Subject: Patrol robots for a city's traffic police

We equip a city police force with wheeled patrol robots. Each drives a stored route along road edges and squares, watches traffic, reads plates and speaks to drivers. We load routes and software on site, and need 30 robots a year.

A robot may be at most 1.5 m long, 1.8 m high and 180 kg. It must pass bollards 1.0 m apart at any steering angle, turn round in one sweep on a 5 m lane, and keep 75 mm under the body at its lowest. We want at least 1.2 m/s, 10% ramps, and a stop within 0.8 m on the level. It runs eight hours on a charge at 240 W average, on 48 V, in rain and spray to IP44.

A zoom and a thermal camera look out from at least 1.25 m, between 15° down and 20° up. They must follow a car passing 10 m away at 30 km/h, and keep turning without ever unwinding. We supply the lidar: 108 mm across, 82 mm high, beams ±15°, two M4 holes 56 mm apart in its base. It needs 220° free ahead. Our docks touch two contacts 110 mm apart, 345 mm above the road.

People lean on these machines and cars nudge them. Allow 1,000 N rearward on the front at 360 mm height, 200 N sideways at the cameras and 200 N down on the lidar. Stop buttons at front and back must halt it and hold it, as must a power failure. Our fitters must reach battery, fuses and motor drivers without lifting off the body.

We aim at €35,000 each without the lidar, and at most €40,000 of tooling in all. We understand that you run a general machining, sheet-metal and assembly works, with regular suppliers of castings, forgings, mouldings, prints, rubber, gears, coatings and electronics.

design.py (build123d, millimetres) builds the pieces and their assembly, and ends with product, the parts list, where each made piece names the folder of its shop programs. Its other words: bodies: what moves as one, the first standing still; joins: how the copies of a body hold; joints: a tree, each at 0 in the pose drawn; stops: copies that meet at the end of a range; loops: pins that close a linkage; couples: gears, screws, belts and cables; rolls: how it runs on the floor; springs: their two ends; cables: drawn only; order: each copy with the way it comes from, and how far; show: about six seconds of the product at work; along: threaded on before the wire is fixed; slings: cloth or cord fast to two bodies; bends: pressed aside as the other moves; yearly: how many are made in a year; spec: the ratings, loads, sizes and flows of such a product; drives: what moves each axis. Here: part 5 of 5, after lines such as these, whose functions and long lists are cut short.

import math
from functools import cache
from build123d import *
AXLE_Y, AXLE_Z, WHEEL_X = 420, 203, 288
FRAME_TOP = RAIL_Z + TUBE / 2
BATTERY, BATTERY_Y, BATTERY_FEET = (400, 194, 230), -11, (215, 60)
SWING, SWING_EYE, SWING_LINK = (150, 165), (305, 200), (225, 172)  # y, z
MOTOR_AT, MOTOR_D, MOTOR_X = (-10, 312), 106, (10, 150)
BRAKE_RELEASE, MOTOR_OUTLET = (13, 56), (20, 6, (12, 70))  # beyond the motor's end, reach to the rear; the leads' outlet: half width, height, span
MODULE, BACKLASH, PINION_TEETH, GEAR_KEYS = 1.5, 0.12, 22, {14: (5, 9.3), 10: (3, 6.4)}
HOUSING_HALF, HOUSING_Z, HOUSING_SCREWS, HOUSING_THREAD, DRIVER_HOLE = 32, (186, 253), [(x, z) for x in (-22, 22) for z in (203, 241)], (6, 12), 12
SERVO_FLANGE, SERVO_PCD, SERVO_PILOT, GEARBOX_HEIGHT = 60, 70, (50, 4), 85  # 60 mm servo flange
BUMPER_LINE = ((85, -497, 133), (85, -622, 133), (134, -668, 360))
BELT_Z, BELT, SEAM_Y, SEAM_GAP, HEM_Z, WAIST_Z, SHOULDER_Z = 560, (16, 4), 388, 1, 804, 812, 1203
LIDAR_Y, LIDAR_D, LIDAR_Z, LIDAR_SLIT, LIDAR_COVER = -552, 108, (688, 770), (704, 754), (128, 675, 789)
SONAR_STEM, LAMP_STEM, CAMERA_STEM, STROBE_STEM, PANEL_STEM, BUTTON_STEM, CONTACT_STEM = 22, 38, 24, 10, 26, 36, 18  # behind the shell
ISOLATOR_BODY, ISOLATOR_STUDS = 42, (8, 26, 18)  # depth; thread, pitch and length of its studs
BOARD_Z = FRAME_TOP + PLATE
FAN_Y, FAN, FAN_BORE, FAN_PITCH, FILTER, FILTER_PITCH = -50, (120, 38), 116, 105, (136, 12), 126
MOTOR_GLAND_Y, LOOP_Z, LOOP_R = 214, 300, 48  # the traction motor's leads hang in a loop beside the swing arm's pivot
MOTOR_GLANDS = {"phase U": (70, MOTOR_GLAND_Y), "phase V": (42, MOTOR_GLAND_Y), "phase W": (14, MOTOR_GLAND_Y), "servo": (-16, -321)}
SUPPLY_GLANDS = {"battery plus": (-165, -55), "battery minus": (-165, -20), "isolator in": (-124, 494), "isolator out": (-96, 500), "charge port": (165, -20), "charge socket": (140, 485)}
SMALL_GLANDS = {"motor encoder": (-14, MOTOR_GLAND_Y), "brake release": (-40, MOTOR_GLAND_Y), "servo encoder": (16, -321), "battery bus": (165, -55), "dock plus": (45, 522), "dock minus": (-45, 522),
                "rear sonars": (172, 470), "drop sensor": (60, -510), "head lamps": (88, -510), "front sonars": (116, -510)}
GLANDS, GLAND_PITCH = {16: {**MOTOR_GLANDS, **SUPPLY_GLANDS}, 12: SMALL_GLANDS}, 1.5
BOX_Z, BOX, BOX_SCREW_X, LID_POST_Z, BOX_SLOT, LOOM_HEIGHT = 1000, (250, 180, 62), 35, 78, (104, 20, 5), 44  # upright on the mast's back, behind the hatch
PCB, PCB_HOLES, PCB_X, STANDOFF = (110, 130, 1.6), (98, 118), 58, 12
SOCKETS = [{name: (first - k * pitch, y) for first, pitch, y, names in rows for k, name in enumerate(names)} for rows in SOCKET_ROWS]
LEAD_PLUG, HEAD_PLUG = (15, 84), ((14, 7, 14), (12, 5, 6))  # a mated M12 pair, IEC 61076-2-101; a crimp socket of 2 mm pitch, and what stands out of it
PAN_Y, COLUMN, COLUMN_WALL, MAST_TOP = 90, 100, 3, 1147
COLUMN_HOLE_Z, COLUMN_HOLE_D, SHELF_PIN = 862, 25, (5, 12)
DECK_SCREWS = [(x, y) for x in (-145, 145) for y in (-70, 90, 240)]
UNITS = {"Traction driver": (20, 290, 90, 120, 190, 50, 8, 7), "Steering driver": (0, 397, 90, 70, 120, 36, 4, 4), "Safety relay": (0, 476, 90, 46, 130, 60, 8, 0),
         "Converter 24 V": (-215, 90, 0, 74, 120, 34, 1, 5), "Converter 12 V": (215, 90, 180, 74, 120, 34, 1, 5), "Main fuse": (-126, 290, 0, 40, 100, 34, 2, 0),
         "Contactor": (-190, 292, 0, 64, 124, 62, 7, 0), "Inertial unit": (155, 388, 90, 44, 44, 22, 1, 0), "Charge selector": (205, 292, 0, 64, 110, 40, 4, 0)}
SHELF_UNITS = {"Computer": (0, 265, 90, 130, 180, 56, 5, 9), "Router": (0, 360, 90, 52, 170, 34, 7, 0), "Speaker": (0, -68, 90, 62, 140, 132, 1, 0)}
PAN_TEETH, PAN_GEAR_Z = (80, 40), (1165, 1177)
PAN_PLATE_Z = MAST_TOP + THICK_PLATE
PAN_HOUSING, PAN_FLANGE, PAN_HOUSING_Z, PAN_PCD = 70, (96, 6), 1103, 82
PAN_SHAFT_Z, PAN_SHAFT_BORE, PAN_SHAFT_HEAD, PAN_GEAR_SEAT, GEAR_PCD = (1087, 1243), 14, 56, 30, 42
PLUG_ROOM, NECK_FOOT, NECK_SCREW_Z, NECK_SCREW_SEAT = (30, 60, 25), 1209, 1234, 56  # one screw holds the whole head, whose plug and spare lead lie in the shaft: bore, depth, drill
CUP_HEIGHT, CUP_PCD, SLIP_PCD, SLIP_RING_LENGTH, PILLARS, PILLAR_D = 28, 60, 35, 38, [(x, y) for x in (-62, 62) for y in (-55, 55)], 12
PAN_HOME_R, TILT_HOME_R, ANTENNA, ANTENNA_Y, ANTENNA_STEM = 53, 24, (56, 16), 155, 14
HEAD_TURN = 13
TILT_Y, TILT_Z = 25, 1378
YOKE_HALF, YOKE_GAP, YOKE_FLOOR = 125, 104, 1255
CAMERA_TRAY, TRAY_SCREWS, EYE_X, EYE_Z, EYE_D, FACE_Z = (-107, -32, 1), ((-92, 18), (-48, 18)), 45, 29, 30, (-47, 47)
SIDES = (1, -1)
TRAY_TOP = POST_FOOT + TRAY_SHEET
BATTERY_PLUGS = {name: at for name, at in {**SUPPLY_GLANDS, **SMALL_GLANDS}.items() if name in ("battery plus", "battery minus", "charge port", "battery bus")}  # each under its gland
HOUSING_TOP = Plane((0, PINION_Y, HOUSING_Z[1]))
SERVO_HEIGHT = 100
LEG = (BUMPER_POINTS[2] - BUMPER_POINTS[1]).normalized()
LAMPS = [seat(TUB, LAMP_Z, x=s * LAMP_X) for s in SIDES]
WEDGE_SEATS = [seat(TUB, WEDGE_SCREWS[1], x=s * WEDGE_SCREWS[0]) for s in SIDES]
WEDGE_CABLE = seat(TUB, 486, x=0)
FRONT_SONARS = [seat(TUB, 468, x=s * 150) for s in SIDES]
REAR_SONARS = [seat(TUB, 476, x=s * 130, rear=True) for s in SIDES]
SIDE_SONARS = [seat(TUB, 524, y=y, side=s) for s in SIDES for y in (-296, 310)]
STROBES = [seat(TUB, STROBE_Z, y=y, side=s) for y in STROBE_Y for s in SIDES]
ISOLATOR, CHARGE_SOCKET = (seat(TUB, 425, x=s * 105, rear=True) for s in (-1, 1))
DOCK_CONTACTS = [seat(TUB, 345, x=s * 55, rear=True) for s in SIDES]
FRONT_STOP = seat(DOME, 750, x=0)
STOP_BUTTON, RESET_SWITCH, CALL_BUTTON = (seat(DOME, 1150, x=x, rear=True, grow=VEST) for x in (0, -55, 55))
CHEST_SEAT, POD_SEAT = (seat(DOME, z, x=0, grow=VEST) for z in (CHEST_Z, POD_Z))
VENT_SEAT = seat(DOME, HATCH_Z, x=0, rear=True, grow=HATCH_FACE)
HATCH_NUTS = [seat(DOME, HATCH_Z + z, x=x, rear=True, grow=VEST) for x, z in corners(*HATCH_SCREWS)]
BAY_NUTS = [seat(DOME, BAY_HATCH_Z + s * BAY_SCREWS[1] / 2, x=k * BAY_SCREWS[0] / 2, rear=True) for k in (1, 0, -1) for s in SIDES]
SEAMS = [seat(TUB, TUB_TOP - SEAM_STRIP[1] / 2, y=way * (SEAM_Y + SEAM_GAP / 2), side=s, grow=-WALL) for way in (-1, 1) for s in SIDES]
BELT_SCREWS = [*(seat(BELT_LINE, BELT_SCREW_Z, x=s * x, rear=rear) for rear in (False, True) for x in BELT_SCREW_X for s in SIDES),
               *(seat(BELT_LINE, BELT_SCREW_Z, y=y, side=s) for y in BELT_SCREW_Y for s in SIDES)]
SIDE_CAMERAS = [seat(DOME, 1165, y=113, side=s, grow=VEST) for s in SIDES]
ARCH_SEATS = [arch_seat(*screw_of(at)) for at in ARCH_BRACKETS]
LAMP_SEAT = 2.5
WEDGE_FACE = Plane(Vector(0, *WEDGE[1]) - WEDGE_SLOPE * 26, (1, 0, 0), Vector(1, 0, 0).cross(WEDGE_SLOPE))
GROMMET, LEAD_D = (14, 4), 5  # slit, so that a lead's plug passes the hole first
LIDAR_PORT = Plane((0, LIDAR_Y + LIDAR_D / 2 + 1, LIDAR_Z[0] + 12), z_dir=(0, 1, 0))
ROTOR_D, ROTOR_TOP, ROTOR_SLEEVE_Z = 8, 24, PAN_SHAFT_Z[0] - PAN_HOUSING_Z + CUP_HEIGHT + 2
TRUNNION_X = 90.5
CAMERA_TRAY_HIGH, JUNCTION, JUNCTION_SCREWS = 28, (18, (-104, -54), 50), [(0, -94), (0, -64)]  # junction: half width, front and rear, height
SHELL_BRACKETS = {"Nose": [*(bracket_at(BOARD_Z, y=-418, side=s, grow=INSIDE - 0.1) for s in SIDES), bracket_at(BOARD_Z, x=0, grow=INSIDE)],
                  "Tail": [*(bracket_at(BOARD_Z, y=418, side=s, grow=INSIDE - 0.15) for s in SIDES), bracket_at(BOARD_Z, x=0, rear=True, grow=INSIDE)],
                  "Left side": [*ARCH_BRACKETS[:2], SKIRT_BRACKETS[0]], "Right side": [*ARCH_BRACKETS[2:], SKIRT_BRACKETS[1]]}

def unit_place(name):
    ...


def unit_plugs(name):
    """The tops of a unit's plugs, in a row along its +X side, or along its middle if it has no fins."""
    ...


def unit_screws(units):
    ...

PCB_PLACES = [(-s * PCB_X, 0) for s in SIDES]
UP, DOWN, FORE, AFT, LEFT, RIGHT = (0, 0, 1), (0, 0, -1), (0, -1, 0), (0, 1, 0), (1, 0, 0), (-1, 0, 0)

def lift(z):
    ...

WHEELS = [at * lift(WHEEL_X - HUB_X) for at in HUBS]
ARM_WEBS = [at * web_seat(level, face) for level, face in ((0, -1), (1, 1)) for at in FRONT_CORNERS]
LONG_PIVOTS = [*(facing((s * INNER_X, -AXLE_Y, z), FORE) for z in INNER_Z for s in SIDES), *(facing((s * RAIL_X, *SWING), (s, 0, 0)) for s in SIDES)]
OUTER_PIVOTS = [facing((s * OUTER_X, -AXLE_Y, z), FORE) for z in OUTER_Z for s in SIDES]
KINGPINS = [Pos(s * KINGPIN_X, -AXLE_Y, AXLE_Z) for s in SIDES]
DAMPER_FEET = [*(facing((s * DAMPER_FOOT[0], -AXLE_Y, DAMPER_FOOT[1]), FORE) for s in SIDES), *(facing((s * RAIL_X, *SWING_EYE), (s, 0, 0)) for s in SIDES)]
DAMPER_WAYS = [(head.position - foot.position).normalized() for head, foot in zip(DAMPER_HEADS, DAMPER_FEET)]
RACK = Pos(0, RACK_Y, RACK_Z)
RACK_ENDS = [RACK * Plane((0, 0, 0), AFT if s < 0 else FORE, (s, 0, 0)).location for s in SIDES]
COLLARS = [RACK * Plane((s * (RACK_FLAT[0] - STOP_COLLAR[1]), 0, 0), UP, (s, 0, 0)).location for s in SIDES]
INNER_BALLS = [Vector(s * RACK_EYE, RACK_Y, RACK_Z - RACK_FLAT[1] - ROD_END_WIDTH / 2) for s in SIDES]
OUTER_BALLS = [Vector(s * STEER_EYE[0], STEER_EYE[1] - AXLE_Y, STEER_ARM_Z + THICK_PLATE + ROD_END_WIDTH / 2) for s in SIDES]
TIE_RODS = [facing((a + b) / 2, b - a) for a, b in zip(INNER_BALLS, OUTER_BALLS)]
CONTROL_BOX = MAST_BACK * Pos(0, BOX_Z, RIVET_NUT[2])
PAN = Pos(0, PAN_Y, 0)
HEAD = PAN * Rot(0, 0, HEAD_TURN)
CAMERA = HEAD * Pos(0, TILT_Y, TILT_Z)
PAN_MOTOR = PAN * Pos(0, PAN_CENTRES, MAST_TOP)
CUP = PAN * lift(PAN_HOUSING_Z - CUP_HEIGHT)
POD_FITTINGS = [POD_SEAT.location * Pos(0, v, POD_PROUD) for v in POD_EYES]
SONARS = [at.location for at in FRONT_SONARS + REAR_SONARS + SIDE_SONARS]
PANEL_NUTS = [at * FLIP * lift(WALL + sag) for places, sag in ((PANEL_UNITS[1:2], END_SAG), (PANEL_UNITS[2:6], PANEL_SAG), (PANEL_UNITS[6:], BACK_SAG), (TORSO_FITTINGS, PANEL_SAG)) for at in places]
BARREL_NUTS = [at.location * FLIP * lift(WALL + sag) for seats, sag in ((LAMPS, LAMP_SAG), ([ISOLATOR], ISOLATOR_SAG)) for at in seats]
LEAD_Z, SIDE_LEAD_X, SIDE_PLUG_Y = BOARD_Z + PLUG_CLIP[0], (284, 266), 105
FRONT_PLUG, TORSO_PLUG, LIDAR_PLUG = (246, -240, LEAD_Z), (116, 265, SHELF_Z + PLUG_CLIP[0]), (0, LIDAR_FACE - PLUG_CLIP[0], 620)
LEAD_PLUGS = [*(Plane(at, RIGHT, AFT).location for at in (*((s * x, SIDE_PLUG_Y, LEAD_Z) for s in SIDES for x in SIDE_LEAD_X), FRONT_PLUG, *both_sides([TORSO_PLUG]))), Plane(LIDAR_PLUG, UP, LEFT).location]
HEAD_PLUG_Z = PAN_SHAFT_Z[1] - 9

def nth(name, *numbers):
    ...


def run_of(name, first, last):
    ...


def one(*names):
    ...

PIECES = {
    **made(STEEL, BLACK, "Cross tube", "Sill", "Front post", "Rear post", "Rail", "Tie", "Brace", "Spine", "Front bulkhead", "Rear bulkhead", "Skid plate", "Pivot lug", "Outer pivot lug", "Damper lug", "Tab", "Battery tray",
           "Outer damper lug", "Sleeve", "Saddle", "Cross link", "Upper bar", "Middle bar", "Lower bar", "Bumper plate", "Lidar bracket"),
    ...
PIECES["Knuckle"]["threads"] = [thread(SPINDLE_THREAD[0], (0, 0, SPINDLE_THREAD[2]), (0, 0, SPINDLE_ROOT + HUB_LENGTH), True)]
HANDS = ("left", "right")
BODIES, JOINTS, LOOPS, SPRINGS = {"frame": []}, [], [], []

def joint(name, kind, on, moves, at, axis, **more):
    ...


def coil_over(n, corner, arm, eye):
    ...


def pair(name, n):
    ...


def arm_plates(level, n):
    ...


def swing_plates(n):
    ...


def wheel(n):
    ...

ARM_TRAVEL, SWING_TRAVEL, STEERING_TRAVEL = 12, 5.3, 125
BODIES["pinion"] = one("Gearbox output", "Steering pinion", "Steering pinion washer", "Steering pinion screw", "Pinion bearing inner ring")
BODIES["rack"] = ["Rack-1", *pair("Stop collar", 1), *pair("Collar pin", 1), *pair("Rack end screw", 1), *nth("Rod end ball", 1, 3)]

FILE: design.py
BODIES["swing arm"] = [*pair("Sleeve", 3), *run_of("Pivot bush", 9, 12), *pair("Swing plate", 1), *pair("Outer swing plate", 1), *pair("Saddle", 1), *one("Cross link", "Transaxle", "Traction motor"), *run_of("Saddle screw", 1, 4),
                       *pair("Lower damper tube", 2), *pair("Lower damper bolt", 2), *pair("Damper nut", 4), *run_of("Short spacer", 5, 8)]
joint("steering", "hinge", "frame", "pinion", HOUSING_TOP.origin, UP, range=[-STEERING_TRAVEL, STEERING_TRAVEL])
joint("rack", "slide", "frame", "rack", RACK.position, LEFT)
joint("swing", "hinge", "frame", "swing arm", (0, *SWING), LEFT, range=[-SWING_TRAVEL, SWING_TRAVEL])
for n, (hand, s) in enumerate(zip(HANDS, SIDES), 1):
    lower, upper, upright, knuckle, tie, front, rear = (f"{hand} {name}" for name in ("lower arm", "upper arm", "upright", "knuckle", "tie rod", "front wheel", "rear wheel"))
    BODIES[lower] = [f"Sleeve-{n}", *arm_plates("Lower", n), *pair("Pivot bush", n), f"Outer pivot bolt-{n}", f"Pivot nut-{n + 6}", f"Short pivot tube-{n}",
                     f"Arm web-{n}", f"Lower damper tube-{n}", f"Lower damper bolt-{n}", f"Damper nut-{n + 4}", *pair("Short spacer", n)]
    BODIES[upper] = [f"Sleeve-{n + 2}", *arm_plates("Upper", n), *pair("Pivot bush", n + 2), f"Outer pivot bolt-{n + 2}", f"Pivot nut-{n + 8}", f"Short pivot tube-{n + 2}", f"Arm web-{n + 2}"]
    BODIES[upright] = [f"Upright-{n}", *pair("Pivot bush", n + 6), *pair("Pivot bush", n + 8), f"Kingpin bolt-{n}", f"Pivot nut-{n + 10}", f"Kingpin tube-{n}"]
    BODIES[knuckle] = [*(f"{name}-{n}" for name in ("Knuckle", "Steering arm", "Hub spacer", "Spindle washer", "Spindle nut", "Steering arm bolt", "Steering arm nut")),
                       *pair("Pivot bush", n + 10), *pair("Hub bearing inner ring", n), f"Rod end ball-{2 * n}"]
    BODIES[tie] = [f"Tie rod-{n}", *pair("Rod end", n), *pair("Tie rod nut", n)]
    BODIES[front] = [f"Front hub-{n}", *pair("Hub bearing outer ring", n), *wheel(n)]
    BODIES[rear] = [*(f"{name}-{n}" for name in ("Half shaft", "Rear hub", "Shaft end washer", "Shaft end screw")), *wheel(n + 2)]
    joint(lower, "hinge", "frame", lower, LONG_PIVOTS[n - 1].position, (0, -s, 0), range=[-ARM_TRAVEL, ARM_TRAVEL])
    joint(upper, "hinge", "frame", upper, LONG_PIVOTS[n + 1].position, (0, -s, 0))
    joint(upright, "hinge", lower, upright, OUTER_PIVOTS[n - 1].position, (0, -s, 0))
    joint(f"{hand} kingpin", "hinge", upright, knuckle, KINGPINS[n - 1].position, UP)
    joint(tie, "ball", "rack", tie, INNER_BALLS[n - 1], (OUTER_BALLS[n - 1] - INNER_BALLS[n - 1]).normalized())
    joint(front, "hinge", knuckle, front, WHEELS[n - 1].position, LEFT)
    joint(rear, "hinge", "swing arm", rear, WHEELS[n + 1].position, LEFT)
    LOOPS += [{"between": [upper, upright], "at": list(OUTER_PIVOTS[n + 1].position), "axis": list(AFT)}, {"between": [tie, knuckle], "type": "ball", "at": list(OUTER_BALLS[n - 1]), "axis": list(UP)}]
    coil_over(n, f"{hand} front", lower, AFT)
    coil_over(n + 2, f"{hand} rear", "swing arm", LEFT)

PAN_SHAFT_PARTS = [*one("Pan shaft", "Pan gear"), *run_of("Pan gear screw", 1, 4)]
CAMERA_PARTS = [*one("Left camera side", "Right camera side", "Motor spacer", "Camera tray", "Zoom camera", "Thermal camera", "Head junction", "Camera shell", "Zoom window", "Thermal window", "Face"),
                "Worm gearmotor-2", "Home sensor-2", "Head plug-2", *pair("Home sensor screw", 2), *pair("Camera gasket", 1), *pair("Tilt bearing outer ring", 1),
                *run_of("Tilt motor screw", 1, 4), *run_of("Tray nut", 1, 4), *run_of("Tray screw", 1, 4), *run_of("Camera screw", 1, 6), *run_of("Camera insert", 1, 8), *run_of("Camera side screw", 1, 8)]
BODIES["head"] = [*PAN_SHAFT_PARTS, *one("Pan spacer", "Pan nut", "Slip ring rotor", "Rotor sleeve", "Neck", "Neck screw", "Neck seal", "Yoke", "Trunnion", "Cable trunnion", "Left ear", "Right ear", "Cap", "Visor", "Cap band"),
                  *pair("Pan bearing inner ring", 1), *run_of("Yoke sleeve", 1, 4), *run_of("Yoke screw", 1, 4), *run_of("Yoke insert", 1, 6), *run_of("Trunnion screw", 1, 6), *pair("Tilt bearing inner ring", 1),
                  "Worm output-2", "Head plug-1", *pair("Home magnet", 1), *pair("Grommet", 1), *run_of("Ear screw", 1, 4), *pair("Ear lens", 1), *pair("Ear oval", 1), *run_of("Cap insert", 1, 4),
                  *run_of("Cap screw", 1, 4), *run_of("Visor insert", 1, 4), *run_of("Visor screw", 1, 4)]
BODIES["pan pinion"] = one("Worm output", "Pan pinion hub", "Tolerance ring", "Pan pinion", "Pan pinion washer", "Pan pinion screw")
BODIES["camera"] = CAMERA_PARTS


def on_head(*way):
    return [round(v, 5) for v in Vector(way).rotate(Axis.Z, HEAD_TURN)]


joint("pan", "hinge", "frame", "head", (0, PAN_Y, SHOULDER_Z), UP)
joint("pan pinion", "hinge", "frame", "pan pinion", PAN_MOTOR.position, UP)
joint("tilt", "hinge", "head", "camera", CAMERA.position, on_head(*RIGHT), range=[-20, 90])


def joins(kind, *groups):
    """Each group is a copy and the copies that are joined to it."""
    return [[first, other, kind] for first, *others in groups for other in others]


FRAME_WELDS = [
    ("Cross tube-1", "Spine-1", *pair("Sill", 1), *pair("Front post", 1)), ("Cross tube-2", *pair("Sill", 1), *pair("Rear post", 1)), ("Battery tray-1", *pair("Sill", 1)),
    *((f"Rail-{n}", f"Front post-{n}", f"Rear post-{n}", f"Brace-{n}", *run_of("Tie", 1, 3), *one("Front bulkhead", "Rear bulkhead"), f"Damper lug-{n}", f"Outer damper lug-{n}", *nth("Tab", *range(n, 9, 2))) for n in (1, 2)),
    *((f"Rear post-{n}", f"Brace-{n}") for n in (1, 2)), ("Rear bulkhead-1", "Spine-1", "Skid plate-1"), ("Front bulkhead-1", "Skid plate-1"), ("Cross tube-2", *pair("Pivot lug", 1), *pair("Outer pivot lug", 1))]
JOINS = [
    *joins("weld", *FRAME_WELDS, *((f"Sleeve-{n + k}", *plates) for n in (1, 2) for k, plates in ((0, arm_plates("Lower", n)), (2, arm_plates("Upper", n)), (4, swing_plates(n)))),
           *((f"Arm web-{n + k}", *arm_plates(level, n)) for n in (1, 2) for k, level in ((0, "Lower"), (2, "Upper"))),
           *((f"Saddle-{n}", *swing_plates(n)) for n in (1, 2)), ("Cross link-1", *pair("Swing plate", 1)), *((f"Knuckle-{n}", f"Steering arm-{n}") for n in (1, 2)),
           ("Bumper hoop-1", *one("Upper bar", "Middle bar", "Lower bar", "Bumper plate")), ("Mast column-1", *one("Mast foot", "Mast shelf", "Pan plate"))),
    *joins("press", *((f"Sleeve-{n}", *pair("Pivot bush", n)) for n in range(1, 7)), *((f"Upright-{n}", *pair("Pivot bush", n + 6), *pair("Pivot bush", n + 8)) for n in (1, 2)),
           *((f"Knuckle-{n}", *pair("Pivot bush", n + 10)) for n in (1, 2)), *((f"Front hub-{n}", *pair("Hub bearing outer ring", n)) for n in (1, 2)),
           ("Rack housing-1", *pair("Rack bush", 1), "Pinion bearing outer ring-1"), ("Control box-1", *run_of("Standoff", 1, 8), *pair("Slot grommet", 1)), ("Battery tray-1", *pair("Skirt standoff", 1)),
           ("Camera tray-1", *run_of("Tray nut", 1, 4)), ("Pan housing-1", *pair("Pan bearing outer ring", 1)), ("Bumper hoop-1", *pair("Tube plug", 1)),
           ("Left camera side-1", "Tilt bearing outer ring-1"), ("Right camera side-1", "Tilt bearing outer ring-2"),
           ("Yoke-1", *run_of("Yoke insert", 1, 6), *run_of("Visor insert", 1, 4)), ("Camera shell-1", *run_of("Camera insert", 1, 8)), ("Cap-1", *run_of("Cap insert", 1, 4)),
           *((f"Collar pin-{n}", "Rack-1", f"Stop collar-{n}") for n in (1, 2)), ("Rotor sleeve-1", *one("Pan shaft", "Slip ring rotor")), ("Tolerance ring-1", *one("Pan pinion hub", "Pan pinion")), ("Pan gear-1", "Home magnet-1"),
           ("Cable trunnion-1", "Grommet-1"), ("Neck-1", "Grommet-2"), ("Lidar housing-1", *pair("Key hole plug", 1)), ("Mast column-1", "Mast grommet-1", *pair("Shelf pin", 1)),
           ("Left side-1", *pair("Arch plug", 1)), ("Right side-1", *pair("Arch plug", 2))),
    *joins("crimp", ("Mast column-1", *run_of("Rivet nut", 1, 4)), ("Torso-1", *run_of("Rivet nut", 5, 8)), ("Deck-1", *run_of("Rivet nut", 9, 14))),
    *joins("snap", *((f"Plug clip-{n}", f"Lead plug-{n}") for n in range(1, len(LEAD_PLUGS) + 1))),
    *joins("clamp", *((f"Gaiter-{n}", f"Rack bush-{n}", f"Stop collar-{n}") for n in (1, 2))),
    *joins("glue", ("Nose-1", *run_of("Shell bracket", 1, 3), "Lamp panel-1", *pair("Seam strip", 1)), ("Tail-1", *run_of("Shell bracket", 4, 6), *pair("Seam strip", 2)),
           ("Left side-1", *run_of("Shell bracket", 7, 9)), ("Right side-1", *run_of("Shell bracket", 10, 12)), ("Equipment plate-1", "Edge seal-1", *run_of("Plug clip", 1, 5)),
           ("Mast shelf-1", *nth("Plug clip", 6, 7)), ("Lidar bracket-1", "Plug clip-8"),
           ("Deck-1", "Belt strip-1"), ("Nose wedge-1", "Drop sensor-1"), ("Lidar housing-1", "Lidar seal-1"), ("Torso-1", *one("Chest panel", "Chest pod", "Left patch", "Right patch")),
           ("Hatch-1", *one("Vent cover", "Hatch seal")), ("Bay hatch-1", "Bay seal-1"), ("Chest panel-1", "Chest cloth-1"), ("Vent cover-1", "Vent cloth-1"), ("Neck-1", "Neck seal-1"),
           ("Camera shell-1", *one("Zoom window", "Thermal window", "Face")), ("Cap-1", "Cap band-1"), *((f"Ear lens-{n}", f"Ear oval-{n}") for n in (1, 2)), ("Yoke-1", "Home magnet-2")),
    *joins("glue", ("Steering pinion-1", "Pinion bearing inner ring-1")),  # by retaining compound of medium strength, so that the ring doesn't creep
    *joins("glue", ("Left ear-1", "Ear lens-1"), ("Right ear-1", "Ear lens-2")),  # by transfer tape, which peels off to bare the ears' screws
]


def put(names, way=UP, travel=100):
    return {"put": [names] if isinstance(names, str) else names, "from": [round(v, 5) for v in way], "travel": travel}


def put_by(names, *moves):
    return {"put": [names] if isinstance(names, str) else names, "path": [[round(v, 3) for v in move] for move in moves]}


def group(name, *steps):
    return {"group": name, "steps": list(steps)}


def outward(at, sense=1):
    return Plane(at).z_dir * sense if isinstance(at, Location) else at.z_dir * sense


def each(name, first, places, travel=50, sense=1):
    """Copies that each come along the Z of their place."""
    return [put(f"{name}-{n}", outward(at, sense), travel) for n, at in enumerate(places, first)]


def wound(*names):
    return {"put": list(names), "in_place": "wound"}


def bushed(n, at):
    """The two bushes of pivot n."""
    return [put(f"Pivot bush-{2 * n - 1}", outward(at), 20), put(f"Pivot bush-{2 * n}", outward(at, -1), 20)]


def bearing(name, n):
    return [f"{name} bearing inner ring-{n}", f"{name} bearing outer ring-{n}"]


def spacers(name, n):
    """The spacers of an eye stand in its recesses, and go into the fork with it."""
    return [put(copy, outward(DAMPER_FEET[n - 1], sense), 10) for copy, sense in zip(pair(name, n), SIDES)]


def coil_over_unit(n, spacer):
    return group(f"coil-over {n}", put([f"{name}-{n}" for name in ("Damper body", "Damper rod", "Coil spring", "Bump stop")]), *spacers(spacer, n))


def damper_pin(end, n, nut, way):
    return [put(f"{end} damper tube-{n}", way, 110), put(f"{end} damper bolt-{n}", way, 130), put(f"Damper nut-{nut}", -Vector(way), 25)]


def wishbone(n, level, k, way):
    name = f"{HANDS[n - 1]} {level.lower()} wishbone"
    return [group(name, put(f"Sleeve-{k}"), *map(put, arm_plates(level, n), (AFT, FORE)), put(f"Arm web-{k}", outward(ARM_WEBS[k - 1])), *bushed(k, LONG_PIVOTS[k - 1])),
            put(f"@{name}", way, 200), put(f"Long pivot tube-{k}", FORE, 110), put(f"Inner pivot bolt-{k}", FORE, 130), put(f"Pivot nut-{k}", AFT, 25)]


def front_corner(n, out):
    """The upper wishbone is slipped up over the hanging coil-over."""
    hand = HANDS[n - 1]
    return [coil_over_unit(n, "Long spacer"), put(f"@coil-over {n}", out, 150), *damper_pin("Front", n, n, FORE), *wishbone(n, "Upper", n + 2, -DAMPER_WAYS[n - 1]),
            *spacers("Short spacer", n), *wishbone(n, "Lower", n, DOWN), *damper_pin("Lower", n, n + 4, FORE),
            group(f"{hand} upright", put(f"Upright-{n}"), *bushed(n + 6, OUTER_PIVOTS[n - 1]), *bushed(n + 8, OUTER_PIVOTS[n + 1])),
            put(f"@{hand} upright", out), put(nth("Short pivot tube", n, n + 2), FORE), put(nth("Outer pivot bolt", n, n + 2), FORE), put(nth("Pivot nut", n + 6, n + 8), AFT, 25),
            group(f"{hand} knuckle", put(f"Knuckle-{n}"), put(f"Steering arm-{n}", AFT), *bushed(n + 10, KINGPINS[n - 1])),
            put(f"@{hand} knuckle", out), put(f"Kingpin tube-{n}"), put(f"Kingpin bolt-{n}", UP, 110), put(f"Pivot nut-{n + 10}", DOWN, 50),
            group(f"{hand} hub", put(f"Front hub-{n}"), put(bearing("Hub", 2 * n - 1), -Vector(out), 30), put(f"Hub spacer-{n}", out), put(bearing("Hub", 2 * n), out, 30)),
            put(f"@{hand} hub", out), put(f"Spindle washer-{n}", out, 40), put(f"Spindle nut-{n}", out, 40)]


def tie_rod(n):
    at = TIE_RODS[n - 1]
    ends = [step for k, sense in ((2 * n - 1, -1), (2 * n, 1)) for step in (put(f"Tie rod nut-{k}", outward(at, sense), 20), put([f"Rod end-{k}", f"Rod end ball-{k}"], outward(at, sense), 40))]
    return [group(f"tie rod {n}", put(f"Tie rod-{n}"), *ends), put_by(f"@tie rod {n}", (0, 45, 0), (0, 0, -120))]


def rear_corner(n, out):
    return [put(f"Long pivot tube-{n + 4}", out, 110), put(f"Inner pivot bolt-{n + 4}", out, 130), put(f"Pivot nut-{n + 4}", -Vector(out), 25),
            coil_over_unit(n + 2, "Short spacer"), put(f"@coil-over {n + 2}", AFT, 250),
            *damper_pin("Rear", n, n + 2, out), *damper_pin("Lower", n + 2, n + 6, out)]


def brackets(shell, first):
    return [put(f"Shell bracket-{n}", -Plane(at).x_dir, 40) for n, at in enumerate(SHELL_BRACKETS[shell], first)]


def panel_nuts(first, last):
    return each("Panel nut", first, PANEL_NUTS[first - 1:last])


def clipped(first, last, way):
    return [put(run_of(name, first, last), way, 30) for name in ("Plug clip", "Lead plug")]


def sonars(first):
    """The two of one shell."""
    return [put(names, outward(SONARS[n - 1]), 40) for n in (first, first + 1) for names in (f"Sonar-{n}", run_of("Sonar screw", 4 * n - 3, 4 * n))]


def side_panel(n, name, out):
    """It is lifted in behind the belt strip, so that it comes off by itself and frees the battery."""
    return [group(name, put(f"{name}-1"), *brackets(name, 3 * n + 4), *sonars(2 * n + 3),
                  *each("Blue strobe", n, STROBES[n - 1:n]), *each("Red strobe", n, STROBES[n + 1:n + 2]), *(put(f"Strobe nut-{k}", outward(STROBES[k - 1], -1), 30) for k in (n, n + 2))),
            put_by(f"@{name}", (0, 0, -5), Vector(out) * 200), put(run_of("Shell screw", 3 * n + 4, 3 * n + 6), DOWN, 70), *each("Arch plug", 2 * n - 1, ARCH_SEATS[2 * n - 2:2 * n], 20)]


OUTBOARD, HEAD_SIDES, HEAD_REAR = ((1, LEFT), (2, RIGHT)), ((1, on_head(*LEFT)), (2, on_head(*RIGHT))), on_head(*AFT)
HEAD_LEFT, HEAD_RIGHT = (way for _, way in HEAD_SIDES)
BAR_SLIDE = Vector(0, LEG.Y, LEG.Z) * 28
ORDER = [
    group("battery tray", put("Battery tray-1"), put(pair("Skirt standoff", 1), UP, 20)),
    put("Cross tube-1"), put(pair("Sill", 1), AFT), put("Cross tube-2", AFT), put("@battery tray"), put(pair("Front post", 1) + pair("Rear post", 1)), put("Spine-1", FORE), put("Rear bulkhead-1", FORE),
    put("Skid plate-1", FORE), put("Front bulkhead-1", FORE), put(pair("Rail", 1)), put(run_of("Tie", 1, 3)), put(pair("Brace", 1), Vector(0, 1, -1).normalized(), 60),
    put(pair("Pivot lug", 1) + pair("Outer pivot lug", 1), AFT), put(pair("Damper lug", 1) + pair("Outer damper lug", 1), DOWN),
    put(run_of("Tab", 1, 8)), put("Splash wall-1", LEFT, 350), put(run_of("Splash screw", 1, 4), FORE, 30),
    *(step for n, out in OUTBOARD for step in front_corner(n, out)),
    group("steering motor", put(one("Steering gearbox", "Steering servo", "Gearbox output")), put("Steering pinion-1", DOWN, 40), put("Steering pinion washer-1", DOWN, 20), put("Steering pinion screw-1", DOWN, 20)),
    group("steering", put("Rack housing-1"), put(bearing("Pinion", 1), UP, 60), *each("Rack bush", 1, RACK_ENDS), put("Rack-1", LEFT, 200), put("@steering motor"), put(run_of("Gearbox screw", 1, 4), UP, 25),
          *each("Stop collar", 1, COLLARS), put(pair("Collar pin", 1), UP, 40), *each("Gaiter", 1, RACK_ENDS, 100)),
    put_by("@steering", (0, 60, 0), (450, 0, 0)), put(run_of("Rack housing screw", 1, 4), FORE, 30), *tie_rod(1), *tie_rod(2),
    put(pair("Rack end screw", 1), DOWN, 45), put(pair("Steering arm bolt", 1), UP, 50), put(pair("Steering arm nut", 1), DOWN, 30),
    group("swing arm", put("Sleeve-5"), put("Outer swing plate-1", LEFT), put("Swing plate-1", RIGHT), put("Cross link-1", RIGHT), put("Swing plate-2", RIGHT), put("Sleeve-6", RIGHT), put("Outer swing plate-2", RIGHT),
          put(pair("Saddle", 1)), *(step for n in (5, 6) for step in bushed(n, LONG_PIVOTS[n - 1]))),
    put("@swing arm", AFT, 350), *(step for n, out in OUTBOARD for step in rear_corner(n, out)),
    put([*one("Transaxle", "Traction motor"), *pair("Half shaft", 1)], AFT, 200), put(run_of("Saddle screw", 1, 4), DOWN, 60),
    *(put(f"{name}-{n}", out, 60) for n, out in OUTBOARD for name in ("Rear hub", "Shaft end washer", "Shaft end screw")),
    put("Battery-1", LEFT, 560), put(run_of("Battery screw", 1, 4), UP, 30), put(run_of("Battery nut", 1, 4), DOWN, 30),
    group("plate", put("Equipment plate-1"), put("Air filter-1", DOWN), put(run_of("Filter screw", 1, 4), DOWN), put("Fan-1"), put(run_of("Fan screw", 1, 4))),
    put("@plate"), wound("Edge seal-1"), put(run_of("Plate bolt", 1, 4)), put(run_of("Tab nut", 1, 4), DOWN, 25),
    put(run_of("Motor lead gland", 1, len(MOTOR_GLANDS)) + run_of("Supply lead gland", 1, len(SUPPLY_GLANDS)) + run_of("Small gland", 1, len(SMALL_GLANDS))),
    put(one(*UNITS)), put(run_of("Unit screw", 1, len(unit_screws(UNITS)))), *clipped(1, 5, UP),
    put("Lidar bracket-1"), put(run_of("Lidar bracket screw", 1, 4)), *clipped(8, 8, FORE),
    group("mast", put("Mast column-1"), *(put(f"Shelf pin-{n}", out, 20) for n, out in OUTBOARD), put("Mast shelf-1", UP, 400), put("Mast foot-1", DOWN), put("Pan plate-1"),
          put(["Mast grommet-1", *run_of("Rivet nut", 1, 4)], AFT, 20)),
    put("@mast"), put(run_of("Mast bolt", 1, 4), UP, 150), put(run_of("Tab nut", 5, 8), DOWN, 25), put("Home sensor-1"), put(pair("Home sensor screw", 1), DOWN, 30),
    put(one(*SHELF_UNITS), LEFT, 300), put(run_of("Unit screw", len(unit_screws(UNITS)) + 1, len(unit_screws({**UNITS, **SHELF_UNITS})))), *clipped(6, 7, UP),
    group("pan shaft", put("Pan shaft-1"), put("Pan gear-1", DOWN), put(["Home magnet-1", *run_of("Pan gear screw", 1, 4)], DOWN)),
    group("slip ring", put("Slip ring cup-1"), put(one("Slip ring", "Slip ring rotor"), DOWN), put(run_of("Slip ring screw", 1, 3), DOWN, 50), put("Rotor sleeve-1", UP, 30)),
    group("pan unit", put("Pan housing-1"), put(bearing("Pan", 1), DOWN, 30), put("Pan spacer-1"), put(bearing("Pan", 2), UP, 30), put("@pan shaft"), put("Pan nut-1", DOWN, 30), put("@slip ring", DOWN, 50), put(run_of("Cup screw", 1, 3), DOWN)),
    put("@pan unit", UP, 150), put(run_of("Pan housing screw", 1, 4)), put_by(one("Worm gearmotor", "Worm output"), (0, 0, -40), (0, 250, 0)), put(run_of("Pan motor screw", 1, 4)),
    group("pan pinion", put("Pan pinion hub-1"), put("Tolerance ring-1"), put("Pan pinion-1")), put("@pan pinion"), put("Pan pinion washer-1"), put("Pan pinion screw-1"), put(run_of("Pillar", 1, 4)), put(run_of("Pillar screw", 1, 4), DOWN, 30),
    put("Antenna-1"), put("Antenna nut-1", DOWN, 30), put("Head plug-1"),
    group("nose", put("Nose-1"), *brackets("Nose", 1), put("Lamp panel-1", FORE), *each("Head lamp", 1, LAMPS), put("Nose wedge-1", FORE), *each("Wedge screw", 1, WEDGE_SEATS, sense=-1),
          *each("Drop sensor", 1, [WEDGE_FACE]), *sonars(1), *each("Barrel nut", 1, BARREL_NUTS[:2]), *each("Seam strip", 1, SEAMS[:2], 20, -1)), put("@nose", FORE, 250),
    group("tail", put("Tail-1"), *brackets("Tail", 4), *sonars(3), *each("Isolator", 1, [ISOLATOR]), *each("Charge socket", 1, [CHARGE_SOCKET]), *each("Dock contact", 1, DOCK_CONTACTS),
          *panel_nuts(1, 3), *each("Barrel nut", 3, BARREL_NUTS[2:], 70), *each("Seam strip", 3, SEAMS[2:], 20, -1)), put("@tail", AFT, 250), put(run_of("Shell screw", 1, 6)),
    group("deck", put("Deck-1"), *each("Front stop button", 1, [FRONT_STOP]), *panel_nuts(4, 4), *each("Rivet nut", 9, BAY_NUTS, 20)), put("@deck", UP, 700),
    put(run_of("Deck screw", 1, len(DECK_SCREWS))), wound("Belt strip-1"), *each("Belt screw", 1, BELT_SCREWS, 20), *side_panel(1, "Left side", LEFT), *side_panel(2, "Right side", RIGHT),
    group("bay hatch", put("Bay hatch-1"), put("Bay seal-1", FORE, 30)), put("@bay hatch", AFT), *each("Hatch screw", 5, BAY_NUTS, 30),
    group("lidar", put("Lidar housing-1"), put(["Lidar-1", "Grommet-3"]), put(pair("Lidar rib", 1), Vector(0, 3, -2).normalized()), put(pair("Lidar screw", 1), DOWN), put("Lidar seal-1", Vector(0, 3, -1).normalized(), 70),
          put("Lidar cap-1"), put(pair("Lidar cap screw", 1))),
    put("@lidar", FORE, 200), put(pair("Lidar housing screw", 1), FORE, 150), put(pair("Key hole plug", 1), FORE, 30),
    group("control box", put("Control box-1"), put(run_of("Standoff", 1, 8), FORE, 20), wound(*pair("Slot grommet", 1))),
    put("@control box", AFT), put(pair("Box screw", 1) + pair("Lid post", 1), AFT), put(one("Chassis board", "Distribution board"), AFT), put(run_of("Board screw", 1, 8), AFT),
    put("Box lid-1", AFT), put(pair("Lid screw", 1), AFT, 30),
    group("chest panel", put("Chest panel-1"), *each("Chest cloth", 1, [CHEST_SEAT], sense=-1)), group("vent cover", put("Vent cover-1"), *each("Vent cloth", 1, [VENT_SEAT], sense=-1)),
    group("torso", put("Torso-1"), put("@chest panel", outward(CHEST_SEAT), 50), *each("Rivet nut", 5, HATCH_NUTS, 20), *each("Chest pod", 1, [POD_SEAT]), *each("Fisheye camera", 1, [POD_SEAT, *SIDE_CAMERAS]),
          *each("Chest lamp", 1, [POD_SEAT]), *each("Stop button", 1, [STOP_BUTTON]), *each("Reset switch", 1, [RESET_SWITCH]), *each("Call button", 1, [CALL_BUTTON]), *panel_nuts(5, 11),
          put("Left patch-1", LEFT), put("Right patch-1", RIGHT)), put("@torso", UP, 450),
    group("hatch", put("Hatch-1"), put("Hatch seal-1", FORE, 30), put("@vent cover", outward(VENT_SEAT), 50)), put("@hatch", AFT), *each("Hatch screw", 1, HATCH_NUTS, 30),
    put("Shoulder gasket-1"), put("Shoulder plate-1"), put(run_of("Sealing washer", 1, 4)), put(run_of("Shoulder screw", 1, 4)),
    group("yoke", put("Yoke-1"), *(put(run_of("Yoke insert", 3 * n - 2, 3 * n), out, 30) for n, out in HEAD_SIDES), put(run_of("Visor insert", 1, 4), UP, 30), put("Home magnet-2", HEAD_LEFT, 20)),
    group("camera tray", put("Camera tray-1"), put(pair("Tray nut", 1), HEAD_RIGHT, 20), put(pair("Tray nut", 2), HEAD_LEFT, 20), put(one("Zoom camera", "Thermal camera", "Head junction")), put(run_of("Camera screw", 1, 6), DOWN, 20)),
    group("camera shell", put("Camera shell-1"), *(put(run_of("Camera insert", 4 * n - 3, 4 * n), out, 20) for n, out in HEAD_SIDES),
          put(one("Zoom window", "Thermal window"), on_head(*FORE), 20), put("Face-1", on_head(*FORE), 20)),
    group("right camera side", put("Right camera side-1"), put(bearing("Tilt", 2), HEAD_RIGHT, 20), put("Home sensor-2", HEAD_LEFT, 20), put(pair("Home sensor screw", 2), HEAD_RIGHT, 30)),
    group("camera box", put("Left camera side-1"), put(bearing("Tilt", 1), HEAD_LEFT, 20), put("Motor spacer-1", HEAD_RIGHT), put(["Worm gearmotor-2", "Worm output-2"], HEAD_RIGHT), put(run_of("Tilt motor screw", 1, 4), HEAD_LEFT, 50),
          put("@camera tray", on_head(*FORE)), put(pair("Tray screw", 1), HEAD_LEFT, 30), put("Head plug-2", HEAD_RIGHT), put("Camera gasket-1", HEAD_RIGHT, 220), put("@camera shell", HEAD_RIGHT, 220),
          put(run_of("Camera side screw", 1, 4), HEAD_LEFT, 30), put("Camera gasket-2", HEAD_RIGHT), put("@right camera side", HEAD_RIGHT), put(pair("Tray screw", 2) + run_of("Camera side screw", 5, 8), HEAD_RIGHT, 30)),
    group("right trunnion", put("Cable trunnion-1"), put("Grommet-1", HEAD_LEFT, 20)), group("cap", put("Cap-1"), put(run_of("Cap insert", 1, 4), HEAD_REAR, 30), put("Cap band-1", DOWN)),
    group("whole head", put("Neck-1"), put("Grommet-2", UP, 20), put("Neck seal-1", DOWN, 30), put("@yoke"), put(run_of("Yoke sleeve", 1, 4), UP, 220), put(run_of("Yoke screw", 1, 4), UP, 220), put("@camera box", UP, 220),
          *(put(names, out, 50) for n, out in HEAD_SIDES for names in (("Trunnion-1", "@right trunnion")[n - 1], run_of("Trunnion screw", 3 * n - 2, 3 * n), f"{HANDS[n - 1].title()} ear-1", pair("Ear screw", n), f"Ear lens-{n}", f"Ear oval-{n}")),
          put("Visor-1"), put(run_of("Visor screw", 1, 4)), put("@cap", UP, 120), put(run_of("Cap screw", 1, 4), HEAD_REAR, 30)),
    put("@whole head"), put("Neck screw-1", HEAD_REAR, 60),
    group("bumper", put("Bumper hoop-1"), put_by("Upper bar-1", BAR_SLIDE, (0, -80, 0)), put_by("Middle bar-1", BAR_SLIDE, (0, -80, 0)), put("Lower bar-1", AFT), put("Bumper plate-1", DOWN, 50),
          put(pair("Tube plug", 1), AFT, 30)),
    put("@bumper", DOWN, 260), put(run_of("Bumper screw", 1, 4), DOWN, 30),
    *(put(names, outward(at), 200) for n, at in enumerate(WHEELS, 1) for names in (wheel(n)[:2], wheel(n)[2:])),
]

SHEATH, RED, ORANGE, SIGNAL, NETWORK, BEND_RADIUS = "black rubber", "red plastic", "orange plastic", "grey plastic", "blue plastic", 3.3


def lay(d, body, *line):
    """Points and ways of a cable along a line, its corners rounded to BEND_RADIUS diameters."""
    line = [Vector(p) for p in line]
    legs = [b - a for a, b in zip(line, line[1:])]
    marks = [(line[0], legs[0])]
    for k, (corner, before, after) in enumerate(zip(line[1:], legs, legs[1:])):
        room = min(before.length / (2 if k else 1), after.length / (2 if k < len(legs) - 2 else 1))
        reach = min(BEND_RADIUS * d * math.tan(math.radians(before.get_angle(after) / 2)), room)
        marks += [(corner - before.normalized() * reach, before), (corner + after.normalized() * reach, after)]
    marks.append((line[-1], legs[-1]))
    kept = [mark for k, mark in enumerate(marks) if k == 0 or (mark[0] - marks[k - 1][0]).length > 0.5]
    return [[body, [round(v, 1) for v in at], [round(v, 3) for v in way.normalized()]] for at, way in kept]


def cable(d, finish, *line, body="frame", then=()):
    return {"d": d, "finish": finish, "through": lay(d, body, *line) + list(then)}


def plug(unit, k):
    return (unit_place(unit) * Pos(unit_plugs(unit)[k])).position


def socket(board, name):
    return (CONTROL_BOX * Pos(PCB_PLACES[board]) * Pos(*SOCKETS[board][name], STANDOFF + PCB[2])).position


def terminal(name):
    return Vector(*BATTERY_PLUGS[name], TRAY_TOP + BATTERY[2] + 12)


def tail(at, depth, across=0):
    """The inner end of a fitting's stem."""
    return ((at.location if isinstance(at, Plane) else at) * Pos(across, 0, -depth)).position


def within(place, *points):
    return [(place * Pos(p)).position for p in points]


def level(z, *points):
    return [(*tuple(p)[:2], z) for p in points]


def loom(board, name, z, *on):
    """Out of a socket, down its lane to a level, and on at that level."""
    start = socket(board, name)
    lane = Vector(start.X, (CONTROL_BOX * lift(LOOM_HEIGHT)).position.Y, start.Z)
    return [start, lane, *level(z, lane, *on)]


def lead(unit, k, z, *on):
    """Up from a unit's plug to a level, and on at that level."""
    return [plug(unit, k), *level(z, plug(unit, k), *on)]


def into(unit, k, z, *before):
    return lead(unit, k, z, *before[::-1])[::-1]


def gland(name, *levels):
    return [(*{**GLANDS[16], **GLANDS[12]}[name], z) for z in levels]


def motor_lead(d, finish, name, x, z, *start):
    """Down through a gland, and in a hanging loop to the motor on its swing arm: 385 long, where full droop needs 255."""
    top, hanging, free = gland(name, start[-1][2], FRAME_TOP - 20, LOOP_Z)
    end = [x, AXLE_Y + MOTOR_AT[0] - MOTOR_D / 2 - MOTOR_OUTLET[1], MOTOR_AT[1] + z]
    loop = [["frame", list(free), list(DOWN)], ["frame", [free[0], MOTOR_GLAND_Y + LOOP_R, LOOP_Z - LOOP_R + z], list(AFT)], ["swing arm", end, list(AFT)]]
    return cable(d, finish, *start, top, hanging, then=loop)


def isolator_stud(side):
    """Where a lead's lug leaves it."""
    d, pitch, length = ISOLATOR_STUDS
    return ISOLATOR.from_local_coords((side * pitch / 2, d / 2, -ISOLATOR_BODY - length / 2))


def torso_lead(at, side, k):
    """From a switch on the torso's back, beside the hatch to its plug on the shelf, and through the shelf's window to the safety relay."""
    x, y, z = TORSO_PLUG
    behind = tail(at, BUTTON_STEM + 16)
    return cable(4, SIGNAL, tail(at, BUTTON_STEM), behind, *level(1104, behind, (side * x, 290)), (side * x, 335, 900), *level(z, (side * x, 335), (side * x, y), (side * x, 215), (side * 109, 184)),
                 *level(650, (side * 109, 184), (side * 109, 420)), *into("Safety relay", k, 604, (side * 109, 450)))

def spare_coil(radius=12):
    """The slip ring's leads: a spare coil of 90 in the shaft lets their socket be drawn out and mated."""
    floor, top = PAN_SHAFT_Z[1] - PLUG_ROOM[1], HEAD_PLUG_Z - HEAD_PLUG[0][2]
    turns = [((s * radius, 0, floor + 12 + 3 * k), (0, s, 0.1)) for k, s in enumerate((1, -1, 1))]
    marks = [((0, 0, PAN_HOUSING_Z - CUP_HEIGHT + ROTOR_TOP), UP), ((0, 0, floor - 30), UP), ((0, -7, floor - 1), (0.7, -1, 1)), *turns, ((2, 7, top - 5), (-1, -1.2, 1)), ((0, 0, top + 8), UP)]
    return {"d": 3, "finish": SIGNAL, "through": [["head", [round(v, 1) for v in within(HEAD, at)[0]], on_head(*Vector(way).normalized())] for at, way in marks]}


def side_leads(n, s):
    """A side panel's sonars and strobes: each chain hangs on the panel, and parts from its loom at a plug."""
    (front, rear), (blue, red), (outer, inner) = SIDE_SONARS[2 * n:2 * n + 2], STROBES[n::2], (s * x for x in SIDE_LEAD_X)
    return [cable(3, SIGNAL, *loom(0, f"{HANDS[n]} sonars", LEAD_Z), *level(LEAD_Z, (inner, 174), (inner, SIDE_PLUG_Y), (inner, -270)), (inner, -301, 524), tail(front, SONAR_STEM, -5 * s)),
            cable(3, SIGNAL, tail(front, SONAR_STEM, 5 * s), *level(530, (s * 266, -288), (s * 266, 305)), tail(rear, SONAR_STEM)),
            cable(3, SHEATH, *loom(0, f"{HANDS[n]} strobes", LEAD_Z), *level(LEAD_Z, (socket(0, f"{HANDS[n]} strobes").X + s * 20, 198), (outer, 198), (outer, SIDE_PLUG_Y), (outer, -108)), tail(blue, STROBE_STEM, -3 * s)),
            cable(3, SHEATH, tail(blue, STROBE_STEM, 3 * s), *level(526, (s * 286, -102), (s * 286, 198)), tail(red, STROBE_STEM))]


PAN_MOTOR_END = PAN_MOTOR * Plane((91, 23, -23), AFT, RIGHT).location
SERVO_TOP = HOUSING_Z[1] + GEARBOX_HEIGHT + SERVO_HEIGHT
FAN_LEAD, LIDAR_LEAD = (FAN[0] / 2, FAN_Y, BOARD_Z + 26), (0, LIDAR_Y + LIDAR_D / 2, LIDAR_PORT.origin.Z)
WEDGE_CABLE_DEPTH, TUNNEL_Z, CHEEK_X = 15, YOKE_FLOOR - LEAD_D / 2, -113

# 48 V, 60 A, in single cores of 16 mm2 (d 8): battery, main fuse, isolator, then the contactor's block. Its switched side feeds the traction driver (60 A peak; three such cores,
#   and encoder with brake, to the motor) and, by a 25 A fuse, the steering driver (20 A peak on 2.5 mm2; phases and encoder apart). Its live side feeds the distribution board by a 10 A fuse.
# Charging, 58 V, 20 A on 4 mm2: socket and dock contacts each reach the battery's charge port through a fuse and an ideal diode of the selector, so that neither is ever live from inside.
# 24 V, 10 A, from its converter through the distribution board's fuses: computer (3.7 A with the lidar and speaker that it feeds), safety relay (0.5 A), head junction with both cameras (0.4 A),
#   and, by way of a contact of the safety relay, the pan gearmotor (1.5 A) and the tilt gearmotor (1.5 A, fused at 2 A like its slip ring ways). Each gearmotor feeds and reads its home sensor.
# 12 V, 8 A, likewise: router (1.8 A with the fisheye cameras that it feeds) and chassis board (3.4 A: sonars, drop sensor, inertial unit, lamps, fan, call button, watchdog relays).
# Stop: each channel of the safety relay runs through opening contacts of both latching stop buttons and of the brake's release switch, and a dry contact of the chassis board's watchdog.
#   The relay drops the contactor, the traction driver's enable, so that the spring brake closes, and the supply of both gearmotors.
#   It closes again only when the reset key is turned and let go, and only if the contactor's mirror contact shows that it had opened. The call button has no part in it.
# CAN joins chassis board, computer, battery, both drivers, both gearmotors, inertial unit, drop sensor and the four chains of sonars.
# The torso's leads are plugged in through the hatch, the deck's through the left side, and the lidar's, which has a spare loop, through the deck's window.
CABLES = [
    *(motor_lead(8, ORANGE, f"phase {name}", 68 - 18 * k, -8, *lead("Traction driver", k, 590)) for k, name in enumerate("UVW")),  # motors
    motor_lead(6, SIGNAL, "motor encoder", 48, 11, *lead("Traction driver", 3, 590)),
    cable(8, ORANGE, *lead("Steering driver", 3, 580, (-74, 365), (-74, -200)), *gland("servo", 580, SERVO_TOP)),
    cable(5, SIGNAL, *lead("Steering driver", 2, 572, (-85, 350), (-85, -200)), *gland("servo encoder", 572, SERVO_TOP)),
    spare_coil(),  # head
    cable(LEAD_D, SHEATH, *within(HEAD, (0, 0, HEAD_PLUG_Z), (0, 0, TUNNEL_Z), (CHEEK_X, 0, TUNNEL_Z), (CHEEK_X, TILT_Y, 1320), (CHEEK_X, TILT_Y, TILT_Z), (-TRUNNION_X, TILT_Y, TILT_Z)),
          body="head", then=lay(LEAD_D, "camera", *within(CAMERA, (-70, 0, 0), (-8, 0, 0), (-8, JUNCTION[1][1], 28)))),
    cable(3, NETWORK, *within(CAMERA, *level(45, (-8, JUNCTION[1][1]), (-8, 8), (-EYE_X, 8), (-EYE_X, -12))), body="camera"),
    cable(3, NETWORK, *within(CAMERA, *level(45, (10, JUNCTION[1][1]), (10, -28), (EYE_X, -28), (EYE_X, -48))), body="camera"),
    cable(3, SHEATH, *within(CAMERA, *level(14, (10, JUNCTION[1][1]), (10, -15)), *level(-23, (10, -15), (10, -70), (28, -70))), body="camera"),
    cable(3, SIGNAL, *within(CAMERA, *level(0, (-90, 46), (-90, 60)), *level(-35, (-70, 60), (-20, 60), (-20, -55), (28, -55))), body="camera"),
    cable(3, SIGNAL, *within(PAN, *level(1159, (-75, 0), (-86, 0)), *level(1138, (-86, 0), (-86, 131), (25, 131)))),
    cable(8, RED, terminal("battery plus"), *gland("battery plus", 580), *into("Main fuse", 0, 580, (-126, 20))),  # 48 V
    cable(8, RED, *lead("Main fuse", 1, 580), *gland("isolator in", 580, 480), isolator_stud(1)),
    cable(8, RED, isolator_stud(-1), *gland("isolator out", 480, 575), *into("Contactor", 6, 610, (-112, 410))),
    cable(8, SHEATH, terminal("battery minus"), *gland("battery minus", 605), *into("Contactor", 0, 605, (-150, 180))),
    cable(8, SHEATH, *lead("Contactor", 3, 605), *into("Traction driver", 7, 605)),
    cable(8, RED, *lead("Contactor", 4, 620), *into("Traction driver", 6, 620)),
    cable(8, SHEATH, *lead("Contactor", 1, 636), *into("Steering driver", 1, 636)),
    cable(7, SHEATH, *loom(1, "supply", 612, (-102, 250)), *into("Contactor", 2, 612)),
    cable(10, SHEATH, *lead("Charge selector", 0, 632), *gland("charge port", 632), terminal("charge port")),  # charging
    cable(10, SHEATH, *lead("Charge selector", 3, 590, (165, 410)), *gland("charge socket", 590, 434), tail(CHARGE_SOCKET, PANEL_STEM)),
    cable(6, RED, *lead("Charge selector", 2, 576, (140, 360)), *level(552, (105, 440), (105, 512)), *gland("dock plus", 552, 470), (54, 506, 420), (54, 506, 349), tail(DOCK_CONTACTS[0], CONTACT_STEM)),
    cable(6, SHEATH, *lead("Charge selector", 1, 576, (130, 340)), *level(562, (92, 420), (92, 508), (0, 508)), *gland("dock minus", 562, 470), (-54, 506, 420), (-54, 506, 349), tail(DOCK_CONTACTS[1], CONTACT_STEM)),
    cable(8, SHEATH, *loom(1, "converter 24 V", 592), *into("Converter 24 V", 0, 592)),  # 24 V and 12 V
    cable(7, SHEATH, *loom(1, "converter 12 V", 600, (-20, 155), (120, 155)), *into("Converter 12 V", 0, 600)),
    cable(4, SHEATH, *loom(1, "chassis board", 892), *loom(0, "supply", 892)[::-1]),
    cable(5, SHEATH, *loom(1, "computer", 890), *into("Computer", 4, 890)),
    cable(4, SHEATH, *loom(1, "router", 892), *into("Router", 4, 892)),
    cable(4, SHEATH, *loom(1, "pan motor", 845, (-47, 150), (80, 150), (124, 130)), *level(1124, (124, 130), (124, 211)), tail(PAN_MOTOR_END, 0, 8)),
    cable(4, SHEATH, *loom(1, "head", COLUMN_HOLE_Z, (-5, 158), (-5, PAN_Y)), tail(CUP, SLIP_RING_LENGTH, -5)),
    cable(5, SHEATH, *loom(1, "safety relay", 648, (-69, 400)), *into("Safety relay", 5, 612, (-50, 440))),  # stop circuit
    torso_lead(STOP_BUTTON, 1, 0), torso_lead(RESET_SWITCH, -1, 7),
    cable(4, SIGNAL, *lead("Safety relay", 1, 596, (125, 370), (125, -170), (FRONT_PLUG[0], -170)), *level(LEAD_Z, (FRONT_PLUG[0], -170), FRONT_PLUG, (FRONT_PLUG[0], -310), (130, -310)), *level(660, (130, -310), (0, -310)),
          tail(FRONT_STOP, BUTTON_STEM + 30), tail(FRONT_STOP, BUTTON_STEM)),
    cable(4, SIGNAL, *loom(0, "watchdog", 606), *into("Safety relay", 2, 606)),
    cable(4, SIGNAL, *lead("Safety relay", 3, 596), *into("Traction driver", 4, 596)),
    motor_lead(4, SIGNAL, "brake release", 30, 11, *lead("Safety relay", 4, 596, (-25, 340))),
    cable(5, SIGNAL, *lead("Safety relay", 6, 596, (-110, 340)), *into("Contactor", 5, 596)),  # coil and mirror contact
    cable(3, SIGNAL, *loom(0, "call button", 898, (124, 230)), *level(1104, (124, 230), tail(CALL_BUTTON, BUTTON_STEM + 16)), tail(CALL_BUTTON, BUTTON_STEM + 16), tail(CALL_BUTTON, BUTTON_STEM)),  # call
    cable(4, SIGNAL, *loom(0, "battery", 544, (80.5, -55)), *gland("battery bus", 544), terminal("battery bus")),  # CAN bus
    cable(4, SIGNAL, *loom(0, "traction", 606), *into("Traction driver", 5, 606)),
    cable(4, SIGNAL, *loom(0, "steering", 614), *into("Steering driver", 0, 614)),
    cable(4, SIGNAL, *loom(0, "computer", 892), *into("Computer", 2, 892)),
    cable(4, SIGNAL, *loom(0, "inertial unit", 622), *into("Inertial unit", 0, 622)),
    cable(4, SIGNAL, *loom(0, "pan motor", 880, (116, 130)), *level(1124, (116, 130), (116, 195)), tail(PAN_MOTOR_END, 0, -8)),
    cable(4, SIGNAL, *loom(0, "head", COLUMN_HOLE_Z, (30.5, 158), (5, 158), (5, PAN_Y)), tail(CUP, SLIP_RING_LENGTH, 5)),
    cable(4, SIGNAL, *loom(0, "drop sensor", 552), *gland("drop sensor", 552, 484), (0, -510, 484), tail(WEDGE_CABLE, 5), tail(WEDGE_CABLE, -WEDGE_CABLE_DEPTH)),
    cable(4, SIGNAL, *loom(0, "front sonars", 544, (75.5, -430)), *gland("front sonars", 544, 470), (150, -510, 470), tail(FRONT_SONARS[0], SONAR_STEM, 5)),
    cable(3, SIGNAL, tail(FRONT_SONARS[0], SONAR_STEM, -5), *level(470, (138, -540), (-143, -540)), tail(FRONT_SONARS[1], SONAR_STEM)),
    cable(4, SIGNAL, *loom(0, "rear sonars", 544, (140, 200), (140, 430)), *gland("rear sonars", 544, 478), (135, 515, 478), tail(REAR_SONARS[0], SONAR_STEM, -5)),
    cable(3, SIGNAL, tail(REAR_SONARS[0], SONAR_STEM, 5), *level(478, (118, 508), (-123, 508)), tail(REAR_SONARS[1], SONAR_STEM)),
    *(each_lead for n, s in enumerate(SIDES) for each_lead in side_leads(n, s)),
    cable(4, SHEATH, *loom(0, "head lamps", 544, (65.5, -440)), *gland("head lamps", 544, 420), tail(LAMPS[0], LAMP_STEM - LAMP_SEAT, 5)),  # lamps and fan
    cable(3, SHEATH, tail(LAMPS[0], LAMP_STEM - LAMP_SEAT, -5), *level(424, (92, -520), (-100, -520)), tail(LAMPS[1], LAMP_STEM - LAMP_SEAT)),
    cable(3, SHEATH, *loom(0, "chest lamp", 865, (105.5, 125), (54, 125)), *level(1110, (54, 125), (54, -20), (0, -20)), tail(POD_FITTINGS[1], CAMERA_STEM)),
    cable(3, SHEATH, *loom(0, "fan", FAN_LEAD[2], (86, 140), (86, FAN_Y)), FAN_LEAD),
    cable(4, NETWORK, *lead("Computer", 1, 900), *into("Router", 2, 900)),  # Ethernet, antenna and sound
    cable(LEAD_D, NETWORK, *lead("Computer", 0, 892, (116, 280), (116, 180), (88, 120), (88, 60)), *level(LIDAR_PLUG[2], (88, 60), (88, LIDAR_PLUG[1]), LIDAR_PLUG, (-88, LIDAR_PLUG[1])),
          *level(530, (-88, LIDAR_PLUG[1]), (0, -492)), (0, -492, 648), (0, -464, LIDAR_LEAD[2]), LIDAR_LEAD),
    cable(4, SHEATH, *lead("Computer", 3, 900, (-116, 250), (-116, -20)), *into("Speaker", 0, 975, (-116, -20))),
    cable(4, NETWORK, *lead("Router", 3, 880, (17, 325), (0, 200)), *level(COLUMN_HOLE_Z, (0, 160), (0, PAN_Y)), tail(CUP, SLIP_RING_LENGTH)),
    cable(4, SHEATH, *lead("Router", 5, 892, (-124, 300), (-124, 130)), *level(1112, (-124, 130), (-60, 225), (0, PAN_Y + ANTENNA_Y)), (0, PAN_Y + ANTENNA_Y, PAN_PLATE_Z - ANTENNA_STEM)),
    cable(4, NETWORK, *lead("Router", 1, 905, (150, 280), (150, 10), (62, 10)), *level(1152, (62, 10), (0, -10)), tail(POD_FITTINGS[0], CAMERA_STEM)),
    *(cable(4, NETWORK, *lead("Router", k, 872, (s * 128, 310), (s * 128, 113), (s * 100, 113)), (s * 100, 113, 1158), tail(at, CAMERA_STEM)) for k, s, at in zip((0, 6), SIDES, SIDE_CAMERAS)),
]

product = {
    "name": "Road patrol robot", "yearly": 30, "pieces": PIECES, "bodies": BODIES, "joins": JOINS, "joints": JOINTS, "loops": LOOPS, "springs": SPRINGS,
    "slings": [[f"Gaiter-{n}", "frame", "rack"] for n in (1, 2)], "bends": [[f"Bump stop-{n}", f"Damper body-{n}"] for n in range(1, 5)],
    "stops": [{"joint": "steering", "at": s * STEERING_TRAVEL, "between": [f"Stop collar-{n}", f"Rack bush-{n}"]} for n, s in ((1, -1), (2, 1))],
    "couples": [{"follows": "rack", "drive": "steering", "ratio": math.radians(MODULE * PINION_TEETH / 2), "between": ["Rack-1", "Steering pinion-1"]},
                {"follows": "pan pinion", "drive": "pan", "ratio": -PAN_TEETH[0] / PAN_TEETH[1], "between": ["Pan pinion-1", "Pan gear-1"]}],
    "rolls": {"along": list(FORE), "wheels": [[f"{hand} {end} wheel", f"Tyre-{n + k}"] for k, end in ((0, "front"), (2, "rear")) for n, hand in enumerate(HANDS, 1)]},
    # The wheels' 1.4 m/s stops within the drop sensor's 0.65 m. The controller ends the steering 5 degrees short of its collars
    # One motor and one brake serve both rear wheels through the differential; each is listed with half of their torque
    "drives": [*({"joint": f"{hand} rear wheel", "by": ["Transaxle-1", f"Half shaft-{n}"], "rated": 43, "peak": 86, "speed": 390, "brake": True, "with": f"{HANDS[2 - n]} rear wheel"} for n, hand in enumerate(HANDS, 1)),
               {"joint": "steering", "by": ["Steering gearbox-1", "Gearbox output-1"], "rated": 27, "peak": 54, "speed": 360},
               {"joint": "pan", "by": ["Worm gearmotor-1", "Worm output-1"], "rated": 6, "peak": 6.4, "speed": 60},  # from there on its pinion may slip
               {"joint": "tilt", "by": ["Worm output-2", "Worm gearmotor-2"], "rated": 3, "peak": 5, "speed": 30}],
    "order": ORDER, "cables": CABLES,
    "show": [{"light": True, "seconds": 0.3}, {"move": {"roll": 700, "pan": 45}, "seconds": 1.5}, {"move": {"steering": 110, "pan": -40, "tilt": -18}, "seconds": 1.5},
             {"move": {"steering": -110, "tilt": 25, "pan": 70}, "seconds": 2}, {"move": {"steering": 0, "roll": 1200, "pan": 0, "tilt": 0}, "seconds": 1.5}],
    "spec": {"grams": 150000, "volts": 48, "watts": 240, "run_hours": 8, "ip": 44,
             "loads": [{"on": "Bumper hoop-1", "newtons": 1000, "way": list(AFT), "at": [0, *BUMPER_LINE[2][1:]]}, {"on": "Yoke-1", "newtons": 200, "way": HEAD_LEFT, "at": list(CAMERA.position)},
                       {"on": "Lidar housing-1", "newtons": 200, "way": list(DOWN), "at": [0, LIDAR_Y, LIDAR_Z[0]]}]},
}
